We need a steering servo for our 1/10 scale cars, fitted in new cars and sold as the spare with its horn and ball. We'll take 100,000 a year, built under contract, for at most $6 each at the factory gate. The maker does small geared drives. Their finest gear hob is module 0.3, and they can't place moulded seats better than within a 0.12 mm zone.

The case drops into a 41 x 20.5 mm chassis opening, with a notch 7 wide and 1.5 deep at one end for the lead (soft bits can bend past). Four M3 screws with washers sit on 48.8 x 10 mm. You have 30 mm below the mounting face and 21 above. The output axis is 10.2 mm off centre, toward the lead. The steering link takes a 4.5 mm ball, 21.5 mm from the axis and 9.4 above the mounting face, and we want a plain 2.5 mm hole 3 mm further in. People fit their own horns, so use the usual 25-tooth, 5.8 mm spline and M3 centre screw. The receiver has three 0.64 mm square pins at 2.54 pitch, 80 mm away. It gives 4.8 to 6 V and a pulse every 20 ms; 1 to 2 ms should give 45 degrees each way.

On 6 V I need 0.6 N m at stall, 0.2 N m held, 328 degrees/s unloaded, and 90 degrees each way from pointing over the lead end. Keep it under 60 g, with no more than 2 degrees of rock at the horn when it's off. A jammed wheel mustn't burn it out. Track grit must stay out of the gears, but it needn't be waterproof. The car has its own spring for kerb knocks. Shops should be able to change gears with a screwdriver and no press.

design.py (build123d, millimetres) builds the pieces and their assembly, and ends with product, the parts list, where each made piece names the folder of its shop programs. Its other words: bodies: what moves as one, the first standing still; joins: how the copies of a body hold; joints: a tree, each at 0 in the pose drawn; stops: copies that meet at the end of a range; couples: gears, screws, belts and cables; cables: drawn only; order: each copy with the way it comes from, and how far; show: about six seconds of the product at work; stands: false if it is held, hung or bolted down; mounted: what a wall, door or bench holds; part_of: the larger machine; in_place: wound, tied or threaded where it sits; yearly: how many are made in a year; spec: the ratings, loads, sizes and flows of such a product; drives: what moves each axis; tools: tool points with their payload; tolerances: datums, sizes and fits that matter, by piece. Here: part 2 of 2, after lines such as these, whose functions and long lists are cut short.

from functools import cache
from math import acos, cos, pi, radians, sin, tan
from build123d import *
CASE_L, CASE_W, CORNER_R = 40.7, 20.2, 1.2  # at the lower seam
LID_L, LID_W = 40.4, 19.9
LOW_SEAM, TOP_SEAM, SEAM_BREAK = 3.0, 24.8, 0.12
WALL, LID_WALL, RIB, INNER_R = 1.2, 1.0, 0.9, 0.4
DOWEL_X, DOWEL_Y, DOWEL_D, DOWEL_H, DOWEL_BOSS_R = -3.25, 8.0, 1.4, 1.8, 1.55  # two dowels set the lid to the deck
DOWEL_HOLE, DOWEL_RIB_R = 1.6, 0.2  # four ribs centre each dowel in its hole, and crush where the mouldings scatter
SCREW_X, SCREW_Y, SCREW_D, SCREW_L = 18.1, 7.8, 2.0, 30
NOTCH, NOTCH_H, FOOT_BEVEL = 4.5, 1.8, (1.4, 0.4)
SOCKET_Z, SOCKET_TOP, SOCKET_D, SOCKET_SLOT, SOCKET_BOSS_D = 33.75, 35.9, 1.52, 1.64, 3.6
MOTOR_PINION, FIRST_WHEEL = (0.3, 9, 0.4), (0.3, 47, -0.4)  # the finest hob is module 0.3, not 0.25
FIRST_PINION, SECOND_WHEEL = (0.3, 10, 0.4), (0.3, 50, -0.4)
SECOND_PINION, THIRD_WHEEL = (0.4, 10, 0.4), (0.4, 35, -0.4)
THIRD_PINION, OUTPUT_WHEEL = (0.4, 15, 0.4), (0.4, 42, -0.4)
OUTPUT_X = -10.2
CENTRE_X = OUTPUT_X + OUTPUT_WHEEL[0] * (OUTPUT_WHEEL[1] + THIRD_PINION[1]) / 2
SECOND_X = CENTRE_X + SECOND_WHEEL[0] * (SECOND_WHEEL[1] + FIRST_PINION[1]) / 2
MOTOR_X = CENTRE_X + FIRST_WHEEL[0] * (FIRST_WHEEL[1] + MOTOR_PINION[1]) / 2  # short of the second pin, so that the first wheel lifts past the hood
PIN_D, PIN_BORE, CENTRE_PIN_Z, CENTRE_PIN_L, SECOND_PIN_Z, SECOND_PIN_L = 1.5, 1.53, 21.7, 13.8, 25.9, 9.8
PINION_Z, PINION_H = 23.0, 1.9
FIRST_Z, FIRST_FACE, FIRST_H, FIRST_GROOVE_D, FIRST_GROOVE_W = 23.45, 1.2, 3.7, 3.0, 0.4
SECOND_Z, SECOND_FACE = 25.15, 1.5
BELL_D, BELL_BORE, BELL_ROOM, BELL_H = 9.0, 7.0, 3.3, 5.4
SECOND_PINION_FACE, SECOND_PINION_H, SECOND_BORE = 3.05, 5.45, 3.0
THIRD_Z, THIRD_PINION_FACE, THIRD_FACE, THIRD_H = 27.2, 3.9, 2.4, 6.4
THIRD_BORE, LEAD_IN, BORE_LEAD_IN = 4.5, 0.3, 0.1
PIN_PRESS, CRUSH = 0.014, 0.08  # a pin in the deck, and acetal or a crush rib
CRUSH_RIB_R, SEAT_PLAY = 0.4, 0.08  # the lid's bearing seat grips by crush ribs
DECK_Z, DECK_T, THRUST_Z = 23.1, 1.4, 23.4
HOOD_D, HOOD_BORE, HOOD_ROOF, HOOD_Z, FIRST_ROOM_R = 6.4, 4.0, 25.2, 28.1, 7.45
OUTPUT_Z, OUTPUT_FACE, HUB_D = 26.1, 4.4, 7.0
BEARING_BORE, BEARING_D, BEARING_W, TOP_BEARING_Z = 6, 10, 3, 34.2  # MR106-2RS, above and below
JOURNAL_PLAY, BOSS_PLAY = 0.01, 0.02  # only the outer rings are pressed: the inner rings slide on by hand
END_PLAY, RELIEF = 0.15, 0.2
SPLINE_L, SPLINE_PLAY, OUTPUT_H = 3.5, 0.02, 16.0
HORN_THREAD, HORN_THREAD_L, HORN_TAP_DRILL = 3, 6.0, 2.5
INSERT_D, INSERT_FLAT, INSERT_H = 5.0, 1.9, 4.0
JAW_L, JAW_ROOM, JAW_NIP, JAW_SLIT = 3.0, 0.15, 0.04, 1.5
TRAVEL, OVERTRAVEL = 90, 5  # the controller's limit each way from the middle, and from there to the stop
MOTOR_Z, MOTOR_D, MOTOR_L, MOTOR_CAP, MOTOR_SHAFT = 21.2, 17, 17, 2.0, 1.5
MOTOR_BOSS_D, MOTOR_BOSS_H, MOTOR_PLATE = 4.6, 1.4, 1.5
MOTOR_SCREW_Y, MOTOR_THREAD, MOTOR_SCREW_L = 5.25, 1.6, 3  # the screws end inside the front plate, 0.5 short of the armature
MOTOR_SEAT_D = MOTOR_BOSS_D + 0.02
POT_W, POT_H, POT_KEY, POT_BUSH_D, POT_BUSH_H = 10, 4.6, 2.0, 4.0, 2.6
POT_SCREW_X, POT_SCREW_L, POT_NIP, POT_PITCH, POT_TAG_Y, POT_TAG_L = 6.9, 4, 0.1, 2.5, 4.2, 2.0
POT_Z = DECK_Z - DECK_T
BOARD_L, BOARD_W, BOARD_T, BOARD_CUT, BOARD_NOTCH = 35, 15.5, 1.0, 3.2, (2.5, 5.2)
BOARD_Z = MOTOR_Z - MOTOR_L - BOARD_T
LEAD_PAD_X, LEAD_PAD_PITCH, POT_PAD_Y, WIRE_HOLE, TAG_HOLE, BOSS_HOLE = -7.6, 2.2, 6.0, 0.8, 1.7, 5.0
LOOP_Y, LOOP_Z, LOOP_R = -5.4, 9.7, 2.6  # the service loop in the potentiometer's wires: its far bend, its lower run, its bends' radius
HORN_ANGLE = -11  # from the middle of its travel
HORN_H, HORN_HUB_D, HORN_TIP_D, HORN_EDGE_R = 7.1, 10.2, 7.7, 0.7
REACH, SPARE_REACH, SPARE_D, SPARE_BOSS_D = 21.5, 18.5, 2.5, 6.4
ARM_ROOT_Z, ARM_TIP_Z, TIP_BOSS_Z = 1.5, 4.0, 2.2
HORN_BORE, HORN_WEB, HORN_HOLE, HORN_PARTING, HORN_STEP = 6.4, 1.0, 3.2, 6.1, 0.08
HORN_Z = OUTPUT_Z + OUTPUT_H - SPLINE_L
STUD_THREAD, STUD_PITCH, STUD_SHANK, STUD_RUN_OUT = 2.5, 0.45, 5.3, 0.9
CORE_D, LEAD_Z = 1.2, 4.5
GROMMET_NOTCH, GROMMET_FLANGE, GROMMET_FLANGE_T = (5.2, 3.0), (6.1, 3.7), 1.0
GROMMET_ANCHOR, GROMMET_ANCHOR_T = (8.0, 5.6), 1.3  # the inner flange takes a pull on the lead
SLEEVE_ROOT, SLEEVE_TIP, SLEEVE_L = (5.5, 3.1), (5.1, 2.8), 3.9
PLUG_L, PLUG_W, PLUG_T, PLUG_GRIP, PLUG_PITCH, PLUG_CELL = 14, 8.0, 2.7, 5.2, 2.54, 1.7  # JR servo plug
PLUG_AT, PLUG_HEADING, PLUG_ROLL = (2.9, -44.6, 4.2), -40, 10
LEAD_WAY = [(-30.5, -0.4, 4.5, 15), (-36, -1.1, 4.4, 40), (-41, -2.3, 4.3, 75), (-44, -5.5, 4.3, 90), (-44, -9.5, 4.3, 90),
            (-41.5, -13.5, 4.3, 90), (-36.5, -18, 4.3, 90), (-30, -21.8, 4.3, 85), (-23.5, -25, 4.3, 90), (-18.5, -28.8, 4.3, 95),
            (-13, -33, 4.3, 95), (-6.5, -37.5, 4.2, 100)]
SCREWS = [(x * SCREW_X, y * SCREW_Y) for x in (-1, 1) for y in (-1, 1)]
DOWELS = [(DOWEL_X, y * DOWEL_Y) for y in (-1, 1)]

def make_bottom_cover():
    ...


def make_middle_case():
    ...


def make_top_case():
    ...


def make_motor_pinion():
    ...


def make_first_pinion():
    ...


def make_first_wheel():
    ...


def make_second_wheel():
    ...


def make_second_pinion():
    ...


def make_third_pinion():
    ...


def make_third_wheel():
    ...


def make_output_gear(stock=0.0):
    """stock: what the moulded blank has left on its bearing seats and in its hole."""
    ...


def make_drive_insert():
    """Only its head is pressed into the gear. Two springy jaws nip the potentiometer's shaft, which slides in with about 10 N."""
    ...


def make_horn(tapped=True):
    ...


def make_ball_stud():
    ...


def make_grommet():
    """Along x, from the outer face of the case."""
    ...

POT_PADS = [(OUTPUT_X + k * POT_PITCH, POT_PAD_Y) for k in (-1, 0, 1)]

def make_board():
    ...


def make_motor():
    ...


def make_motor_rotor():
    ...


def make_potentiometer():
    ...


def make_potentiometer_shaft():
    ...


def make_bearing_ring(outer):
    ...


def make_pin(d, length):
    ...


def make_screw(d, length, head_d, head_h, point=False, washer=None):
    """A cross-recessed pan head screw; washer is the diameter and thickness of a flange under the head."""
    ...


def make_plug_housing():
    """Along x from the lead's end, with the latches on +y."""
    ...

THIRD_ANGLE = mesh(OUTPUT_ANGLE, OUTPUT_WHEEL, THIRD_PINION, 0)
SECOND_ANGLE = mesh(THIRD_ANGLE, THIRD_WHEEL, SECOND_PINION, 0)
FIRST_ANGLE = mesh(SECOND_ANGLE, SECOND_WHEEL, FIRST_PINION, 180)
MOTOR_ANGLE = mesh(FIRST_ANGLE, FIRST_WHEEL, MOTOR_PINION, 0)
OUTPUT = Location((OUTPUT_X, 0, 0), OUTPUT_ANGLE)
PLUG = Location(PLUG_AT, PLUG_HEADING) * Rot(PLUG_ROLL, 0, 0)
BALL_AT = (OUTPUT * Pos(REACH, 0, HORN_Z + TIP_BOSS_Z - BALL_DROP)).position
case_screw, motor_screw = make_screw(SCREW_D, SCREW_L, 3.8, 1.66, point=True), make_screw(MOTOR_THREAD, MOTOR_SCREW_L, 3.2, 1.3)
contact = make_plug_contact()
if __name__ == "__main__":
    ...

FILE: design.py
    assembly = Compound(children=[
        Location((0, 0, 0)) * make_middle_case(),  # Middle case-1
        Location((0, 0, 0)) * make_top_case(),  # Top case-1
        Location((0, 0, 0)) * make_bottom_cover(),  # Bottom cover-1
        *[Location((x, y, NOTCH_H), (180, 0, 0)) * case_screw for x, y in SCREWS],  # Case screw
        Location((MOTOR_X, 0, MOTOR_Z)) * make_motor(),  # Motor-1
        Location((MOTOR_X, 0, MOTOR_Z)) * make_motor_rotor(),  # Motor rotor-1
        *[Location((MOTOR_X, y, DECK_Z)) * motor_screw for y in (-MOTOR_SCREW_Y, MOTOR_SCREW_Y)],  # Motor screw
        Location((MOTOR_X, 0, PINION_Z), MOTOR_ANGLE) * make_motor_pinion(),  # Motor pinion-1
        Location((CENTRE_X, 0, CENTRE_PIN_Z)) * make_pin(PIN_D, CENTRE_PIN_L),  # Centre pin-1
        Location((SECOND_X, 0, SECOND_PIN_Z)) * make_pin(PIN_D, SECOND_PIN_L),  # Second pin-1
        Location((CENTRE_X, 0, FIRST_Z), FIRST_ANGLE) * make_first_wheel(),  # First wheel-1
        Location((CENTRE_X, 0, FIRST_Z), FIRST_ANGLE) * make_first_pinion(),  # First pinion-1
        Location((SECOND_X, 0, SECOND_Z), SECOND_ANGLE) * make_second_wheel(),  # Second wheel-1
        Location((SECOND_X, 0, SECOND_Z + BELL_H + SECOND_PINION_FACE), SECOND_ANGLE) * Rot(180, 0, 0) * make_second_pinion(),  # Second pinion-1
        Location((CENTRE_X, 0, THIRD_Z), THIRD_ANGLE) * make_third_pinion(),  # Third pinion-1
        Location((CENTRE_X, 0, THIRD_Z + THIRD_PINION_FACE), THIRD_ANGLE) * make_third_wheel(),  # Third wheel-1
        OUTPUT * Pos(0, 0, OUTPUT_Z) * make_output_gear(),  # Output gear-1
        OUTPUT * Pos(0, 0, OUTPUT_Z + BEARING_W + RELIEF) * make_drive_insert(),  # Drive insert-1
        OUTPUT * Pos(0, 0, OUTPUT_Z) * make_bearing_ring(False),  # Lower bearing inner ring-1
        OUTPUT * Pos(0, 0, OUTPUT_Z) * make_bearing_ring(True),  # Lower bearing outer ring-1
        OUTPUT * Pos(0, 0, TOP_BEARING_Z) * make_bearing_ring(False),  # Upper bearing inner ring-1
        OUTPUT * Pos(0, 0, TOP_BEARING_Z) * make_bearing_ring(True),  # Upper bearing outer ring-1
        Location((OUTPUT_X, 0, POT_Z)) * make_potentiometer(),  # Potentiometer-1
        OUTPUT * Pos(0, 0, POT_Z) * make_potentiometer_shaft(),  # Potentiometer shaft-1
        Location((OUTPUT_X + POT_SCREW_X, 0, POT_Z - POT_H), (180, 0, 0)) * make_screw(SCREW_D, POT_SCREW_L, 3.6, 1.6, True, (6.0, 0.5)),  # Potentiometer screw-1
        Location((0, 0, BOARD_Z)) * make_board(),  # Control board-1
        Location((-CASE_L / 2, 0, LEAD_Z)) * make_grommet(),  # Grommet-1
        OUTPUT * Pos(0, 0, HORN_Z) * make_horn(),  # Horn-1
        OUTPUT * Pos(0, 0, HORN_Z + SPLINE_L + HORN_WEB) * make_screw(HORN_THREAD, 6, 4.7, 1.8, washer=(5.8, 0.4)),  # Horn screw-1
        OUTPUT * Pos(REACH, 0, HORN_Z + TIP_BOSS_Z) * make_ball_stud(),  # Ball stud-1
        PLUG * make_plug_housing(),  # Plug housing-1
        *[PLUG * Pos(0, 0, k * PLUG_PITCH) * contact for k in (1, 0, -1)],  # Plug contact
    ])


def spot(point, direction):
    return ["case", [round(v, 2) for v in point], [round(v, 3) for v in Vector(direction).normalized()]]


def lead_core(k):
    """The way of one core from its pad to its contact: k is -1 for brown, 0 for red and 1 for orange."""
    y, pad_y = k * CORE_D, k * LEAD_PAD_PITCH
    inside_x, outside_x = -CASE_L / 2 + WALL + GROMMET_ANCHOR_T, -CASE_L / 2 - GROMMET_FLANGE_T - SLEEVE_L
    bend_r = 3.8
    way = [spot((LEAD_PAD_X, pad_y, BOARD_Z + BOARD_T), (0, 0, 1)),
           spot((LEAD_PAD_X - bend_r, (y + pad_y) / 2, LEAD_Z + bend_r), (-1, -0.15 * k, 0)),
           spot(((LEAD_PAD_X - bend_r + inside_x) / 2, y, LEAD_Z + bend_r / 2), (-1, 0, -1.7)),
           spot((inside_x, y, LEAD_Z), (-1, 0, 0)), spot((outside_x, y, LEAD_Z), (-1, 0, 0))]
    middle = [Vector(outside_x, 0, LEAD_Z), *(Vector(row[:3]) for row in LEAD_WAY), Vector(PLUG_AT)]
    for before, here, after, row in zip(middle, middle[1:], middle[2:], LEAD_WAY):
        heading = ((here - before).normalized() + (after - here).normalized()).normalized()
        across = Vector(-heading.Y, heading.X, 0) * cos(radians(row[3])) + Vector(0, 0, sin(radians(row[3])))
        way.append(spot(here - across * y, heading))
    heading = (cos(radians(PLUG_HEADING)), sin(radians(PLUG_HEADING)), 0)
    return way + [spot((PLUG * Pos(x, 0, -k * PLUG_PITCH)).position, heading) for x in (0, 4)]


def sensor_wire(x, y):
    """44 long, in one loop under the potentiometer: with it drawn out, motor and board lie beside the case."""
    tag_z, pad_z, middle_z, top_z = POT_Z - POT_H - POT_TAG_L, BOARD_Z + BOARD_T, LOOP_Z + LOOP_R, LOOP_Z + 2 * LOOP_R
    between_x = x + POT_PITCH / 2  # the upper run passes between the wires
    return [spot((x, POT_TAG_Y, tag_z), (0, 0, -1)), spot((x, POT_TAG_Y, middle_z), (0, 0, -1)),
            spot((x, POT_TAG_Y - LOOP_R, LOOP_Z), (0, -1, 0)), spot((x, LOOP_Y, LOOP_Z), (0, -1, 0)),
            spot((x, LOOP_Y - LOOP_R, middle_z), (0, 0, 1)), spot((x, LOOP_Y, top_z), (0, 1, 0)),
            spot((between_x, POT_TAG_Y, top_z), (0, 1, 0)), spot((between_x, POT_TAG_Y + LOOP_R, middle_z), (0, 0, -1)), spot((x, y, pad_z), (0, 0, -1))]


def upright(name, body, x, **more):
    return {"name": name, "type": "hinge", "on": "case", "moves": body, "at": [x, 0, OUTPUT_Z], "axis": [0, 0, 1], **more}


def thread(male, d, pitch, start, end):
    return {"male": male, "d": d, "pitch": pitch, "from": start, "to": end}


MOTOR = "brushed DC motor 17 x 17, shaft 1.5 with knurled end, 6 V, 14000 rpm, stall 0.0037 N m at 1 A"
POT = "servo potentiometer 10 mm, 5k linear, 220 degrees, shaft 3 with one flat"
PLUG_KIT = "servo plug, JR pattern, 3 ways at 2.54, 3 A, with crimp contacts"
BEARING = "ball bearing MR106-2RS 6 x 10 x 3, rubber seals, greased"
UP, DOWN = [0, 0, 1], [0, 0, -1]
CASE_BLACK = "#38393d plastic"
CENTRES = 0.12  # the zone within which a moulded seat lies
GRIP_BAND = [-CRUSH / 2, CRUSH / 2]  # on the drive insert's head and on its pocket

product = {
    "name": "RC car steering servo",
    "yearly": 100000,
    "pieces": {
        "Top case": {"folder": "top_case", "material": "PBT-GF30", "finish": CASE_BLACK},
        "Middle case": {"folder": "middle_case", "material": "PBT-GF30", "finish": CASE_BLACK},
        "Bottom cover": {"folder": "bottom_cover", "material": "PBT-GF30", "finish": CASE_BLACK},
        "Horn": {"folder": "horn", "material": "PA6-GF30", "finish": "#33353a plastic",
                 "threads": [thread(False, STUD_THREAD, STUD_PITCH, [REACH, 0, TIP_BOSS_Z + STUD_RUN_OUT], [REACH, 0, HORN_H])]},
        # The horn's tip leaves the stud 1.6 diameters of thread, which strip at about 1000 N; stall pulls 50 N on them
        "Ball stud": {"folder": "ball_stud", "material": "free-cutting steel 11SMnPb30", "finish": "nickel",
                      "threads": [thread(True, STUD_THREAD, STUD_PITCH, [0, 0, STUD_RUN_OUT], [0, 0, STUD_SHANK])]},
        "Motor pinion": {"folder": "motor_pinion", "material": "brass C360", "finish": "brass"},
        "First wheel": {"folder": "first_wheel", "material": "acetal (POM)", "finish": "white plastic"},
        "First pinion": {"folder": "first_pinion", "material": "free-cutting steel 11SMnPb30", "finish": "steel"},
        "Second wheel": {"folder": "second_wheel", "material": "brass C360", "finish": "brass"},
        # Second pinion and third wheel bear 580 MPa on their flanks at rated torque, and are cut from 42CrMo4+QT bar of about 30 HRC
        "Second pinion": {"folder": "second_pinion", "material": "alloy steel 42CrMo4", "finish": "steel"},
        "Third wheel": {"folder": "third_wheel", "material": "alloy steel 42CrMo4", "finish": "steel"},
        "Third pinion": {"folder": "third_pinion", "material": "case-hardening steel 16MnCr5", "finish": "steel"},
        "Output gear": {"folder": "output_gear", "material": "alloy steel 42CrMo4", "finish": "steel"},
        "Drive insert": {"folder": "drive_insert", "material": "acetal (POM)", "finish": "white plastic"},
        "Grommet": {"folder": "grommet", "material": "rubber NBR", "finish": "black rubber"},
        "Control board": {"folder": "control_board", "material": "FR4", "finish": "green plastic"},
        "Motor": {"bought": MOTOR, "material": "steel", "finish": "zinc steel", "grams": 12.5,
                  "threads": [thread(False, MOTOR_THREAD, 0.35, [0, y, 0], [0, y, -MOTOR_PLATE]) for y in (-MOTOR_SCREW_Y, MOTOR_SCREW_Y)]},
        "Motor rotor": {"bought": MOTOR, "material": "steel", "finish": "steel", "grams": 4.5},
        "Potentiometer": {"bought": POT, "material": "PBT", "finish": "black plastic", "grams": 0.9},
        "Potentiometer shaft": {"bought": POT, "material": "acetal", "finish": "black plastic", "grams": 0.15},
        "Upper bearing inner ring": {"bought": BEARING, "material": "steel", "finish": "steel", "grams": 0.22},
        "Upper bearing outer ring": {"bought": BEARING, "material": "steel", "finish": "steel", "grams": 0.48},
        "Lower bearing inner ring": {"bought": BEARING, "material": "steel", "finish": "steel", "grams": 0.22},
        "Lower bearing outer ring": {"bought": BEARING, "material": "steel", "finish": "steel", "grams": 0.48},
        "Centre pin": {"bought": "hardened ground pin (needle roller DIN 5402) 1.5 x 13.8", "material": "bearing steel 100Cr6", "finish": "steel", "grams": 0.19},
        "Second pin": {"bought": "hardened ground pin (needle roller DIN 5402) 1.5 x 9.8", "material": "bearing steel 100Cr6", "finish": "steel", "grams": 0.14},
        "Case screw": {"bought": "TAPPING 2x30", "finish": "nickel"},
        "Motor screw": {"bought": "ISO7045 M1.6x3"},  # set with thread lock
        "Potentiometer screw": {"bought": "washer-head tapping screw 2 x 4, cross recess", "material": "steel", "finish": "zinc steel", "grams": 0.25,
                                "threads": [thread(True, SCREW_D, -0.9, [0, 0, 0], [0, 0, -POT_SCREW_L])]},
        "Horn screw": {"bought": "washer-head screw M3 x 6, cross recess, with locking patch", "material": "steel", "finish": "blackened steel", "grams": 0.5,
                       "threads": [thread(True, HORN_THREAD, 0.5, [0, 0, 0], [0, 0, -6])]},
        "Plug housing": {"bought": PLUG_KIT, "material": "PBT", "finish": "black plastic", "grams": 0.25},
        "Plug contact": {"bought": PLUG_KIT, "material": "brass", "finish": "nickel", "grams": 0.07},
    },
    "bodies": {
        "case": ["Middle case-1"],
        "output": ["Output gear-1", "Drive insert-1", "Potentiometer shaft-1", "Lower bearing outer ring-1", "Upper bearing inner ring-1",
                   "Horn-1", "Horn screw-1", "Ball stud-1"],
        "third gear": ["Third pinion-1", "Third wheel-1"],
        "second gear": ["Second wheel-1", "Second pinion-1"],
        "first gear": ["First wheel-1", "First pinion-1"],
        "rotor": ["Motor rotor-1", "Motor pinion-1"],
    },
    "joins": [
        ["Motor pinion-1", "Motor rotor-1", "press"], ["First wheel-1", "First pinion-1", "overmould"],
        ["Second pinion-1", "Second wheel-1", "press"], ["Third wheel-1", "Third pinion-1", "press"],
        ["Centre pin-1", "Middle case-1", "press"], ["Second pin-1", "Middle case-1", "press"],
        ["Drive insert-1", "Output gear-1", "press"],
        ["Lower bearing outer ring-1", "Output gear-1", "press"], ["Upper bearing outer ring-1", "Top case-1", "press"],
        ["Control board-1", "Motor-1", "solder"],
    ],
    "joints": [
        upright("steering", "output", OUTPUT_X, range=[-TRAVEL - HORN_ANGLE, TRAVEL - HORN_ANGLE]),
        upright("third gear", "third gear", CENTRE_X), upright("second gear", "second gear", SECOND_X),
        upright("first gear", "first gear", CENTRE_X), upright("rotor", "rotor", MOTOR_X),
    ],
    "stops": [{"joint": "steering", "at": side * (TRAVEL + OVERTRAVEL) - HORN_ANGLE, "between": ["Output gear-1", "Top case-1"]} for side in (-1, 1)],
    "couples": [
        {"follows": "third gear", "drive": "steering", "ratio": -OUTPUT_WHEEL[1] / THIRD_PINION[1], "between": ["Third pinion-1", "Output gear-1"]},
        {"follows": "second gear", "drive": "third gear", "ratio": -THIRD_WHEEL[1] / SECOND_PINION[1], "between": ["Second pinion-1", "Third wheel-1"]},
        {"follows": "first gear", "drive": "second gear", "ratio": -SECOND_WHEEL[1] / FIRST_PINION[1], "between": ["First pinion-1", "Second wheel-1"]},
        {"follows": "rotor", "drive": "first gear", "ratio": -FIRST_WHEEL[1] / MOTOR_PINION[1], "between": ["Motor pinion-1", "First wheel-1"]},
    ],
    # 0.0037 N m x 256 x 0.65 at stall; 14000 rpm / 256 is 0.18 s for 60 degrees
    "drives": [{"joint": "steering", "by": ["Motor-1", "Motor rotor-1"], "rated": 0.2, "peak": 0.6, "speed": 328, "brake": False}],
    "tools": [{"on": "Ball stud-1", "at": [round(v, 2) for v in BALL_AT], "payload_kg": 0.9}],
    # Supply rail: 4.8 to 6 V, 1 A at stall and 1.7 A for an instant of braking, from the receiver by the red core to J1.2, and back by the brown core from J1.1.
    # Logic rail: 3.3 V, 10 mA, from regulator U2, for controller U1 and the potentiometer.
    # Command: pulses of 1 to 2 ms by the orange core to J1.3 and U1.
    # Motor: bridge Q1 to Q4 (4 A), soldered to the motor's tags at J3. Potentiometer: three wires to J2, wiper to U1's converter.
    # There is no brake, fan, fuse or stop button; R3 and R4 hold the bridge open while U1 is in reset.
    # U1's program closes the loop, keeps the output 5 degrees off its stops, cuts a stall to 0.33 A after 3 s and opens the bridge when the pulses cease.
    # It is loaded, and the centre trimmed, at pad TP1 on the cover's side of the board.
    "cables": [
        *[{"d": CORE_D, "finish": colour, "through": lead_core(k)} for k, colour in ((-1, "#7a4a38 plastic"), (0, "#d8301e plastic"), (1, "#f0a418 plastic"))],
        *[{"d": 0.8, "finish": colour, "through": sensor_wire(*pad)} for pad, colour in zip(POT_PADS, ("black plastic", "white plastic", "red plastic"))],
    ],
    "order": [
        {"put": ["Middle case-1"]},
        {"put": ["Centre pin-1", "Second pin-1"], "from": UP, "travel": 12},
        # On the bench the lead is threaded through the grommet, and lead, motor and potentiometer's wires are soldered to the board
        {"group": "drive", "steps": [
            {"put": ["Motor-1", "Motor rotor-1"]}, {"put": ["Motor pinion-1"], "from": UP, "travel": 6}, {"put": ["Control board-1"], "from": DOWN, "travel": 4}]},
        {"put": ["Potentiometer-1", "Potentiometer shaft-1"], "from": DOWN, "travel": 35},
        {"put": ["Potentiometer screw-1"], "from": DOWN, "travel": 25},  # motor and board lie beside the case
        {"put": ["@drive", "Grommet-1"], "from": DOWN, "travel": 28},
        {"put": ["Plug housing-1", "Plug contact-1", "Plug contact-2", "Plug contact-3"], "from": UP, "travel": 15},  # it comes on the lead
        {"put": ["Motor screw-1", "Motor screw-2"], "from": UP, "travel": 14},
        # All four gears drop on, and lift off, by hand
        {"group": "first gear", "steps": [{"put": ["First pinion-1"]}, {"put": ["First wheel-1"], "in_place": "poured"}]},
        {"put": ["@first gear"], "from": UP, "travel": 14},
        {"group": "second gear", "steps": [{"put": ["Second wheel-1"]}, {"put": ["Second pinion-1"], "from": UP, "travel": 6}]},
        {"put": ["@second gear"], "from": UP, "travel": 14},
        {"group": "output gear", "steps": [
            {"put": ["Output gear-1"]}, {"put": ["Drive insert-1"], "from": DOWN, "travel": 9},
            {"put": ["Lower bearing inner ring-1", "Lower bearing outer ring-1"], "from": DOWN, "travel": 6}]},
        {"put": ["@output gear"], "from": UP, "travel": 14},  # the potentiometer's shaft stands in full view, and is first turned to the middle
        {"group": "third gear", "steps": [{"put": ["Third pinion-1"]}, {"put": ["Third wheel-1"], "from": UP, "travel": 6}]},
        {"put": ["@third gear"], "from": UP, "travel": 18},
        {"group": "lid", "steps": [{"put": ["Top case-1"]}, {"put": ["Upper bearing inner ring-1", "Upper bearing outer ring-1"], "from": DOWN, "travel": 15}]},
        {"put": ["@lid"], "from": UP, "travel": 22},  # over greased teeth and pins; then the tester trims the centre
        {"put": ["Bottom cover-1"], "from": DOWN, "travel": 8},
        {"put": [f"Case screw-{n}" for n in (1, 2, 3, 4)], "from": DOWN, "travel": 35},
        {"group": "horn", "steps": [{"put": ["Horn-1"]}, {"put": ["Ball stud-1"], "from": DOWN, "travel": 10}]},
        {"put": ["@horn"], "from": UP, "travel": 12},
        {"put": ["Horn screw-1"], "from": UP, "travel": 12},
    ],
    "show": [{"move": {"steering": angle - HORN_ANGLE}, "seconds": seconds}
             for angle, seconds in ((0, 0.4), (45, 0.7), (-45, 1.1), (TRAVEL - 3, 1.4), (3 - TRAVEL, 1.7), (HORN_ANGLE, 0.9))],
    "stands": False,
    "mounted": ["Top case-1"],
    "part_of": "1/10 scale RC car",
    # The maker holds the gears' centres closely in deck and lid, from the centre pin
    "tolerances": {
        "Middle case": {"datums": [[0, CASE_W / 2 - 0.6, TOP_SEAM], [CENTRE_X, 0, DECK_Z - 0.5]],
                        "features": [{"at": [MOTOR_X, 0, MOTOR_Z + 1], "d": MOTOR_SEAT_D, "position": CENTRES},
                                     {"at": [SECOND_X, 0, HOOD_Z - 1], "d": PIN_D - PIN_PRESS, "position": CENTRES},
                                     {"at": [OUTPUT_X, 0, OUTPUT_Z + 1], "d": BEARING_BORE - BOSS_PLAY, "position": CENTRES},
                                     {"at": [*DOWELS[0], TOP_SEAM + 1], "d": DOWEL_D, "position": CENTRES}]},
        "Top case": {"datums": [[0, LID_W / 2 - 0.6, TOP_SEAM], [CENTRE_X, 0, SOCKET_Z + 1]],
                     "features": [{"at": [OUTPUT_X, 0, TOP_BEARING_Z + 2], "d": BEARING_D + SEAT_PLAY, "position": CENTRES},
                                  *[{"at": [x, y, TOP_SEAM + 1], "d": DOWEL_HOLE, "position": CENTRES} for x, y in DOWELS]]},
        # The potentiometer is driven without play
        "Drive insert": {"features": [{"at": [0, 0, JAW_L + LEAD_IN], "d": INSERT_D + CRUSH, "size": GRIP_BAND}]},
        "Output gear": {"features": [{"at": [0, 0, BEARING_W + RELIEF + JAW_L], "d": INSERT_D, "size": GRIP_BAND}]},
    },
    "spec": {
        "grams": 50,
        "volts": 6, "watts": 6,
        "loads": [{"joint": "steering", "newton_metres": 0.6},
                  {"on": "Ball stud-1", "newtons": 28, "way": [0.19, 0.98, 0], "at": [round(v, 2) for v in BALL_AT]}],
    },
}
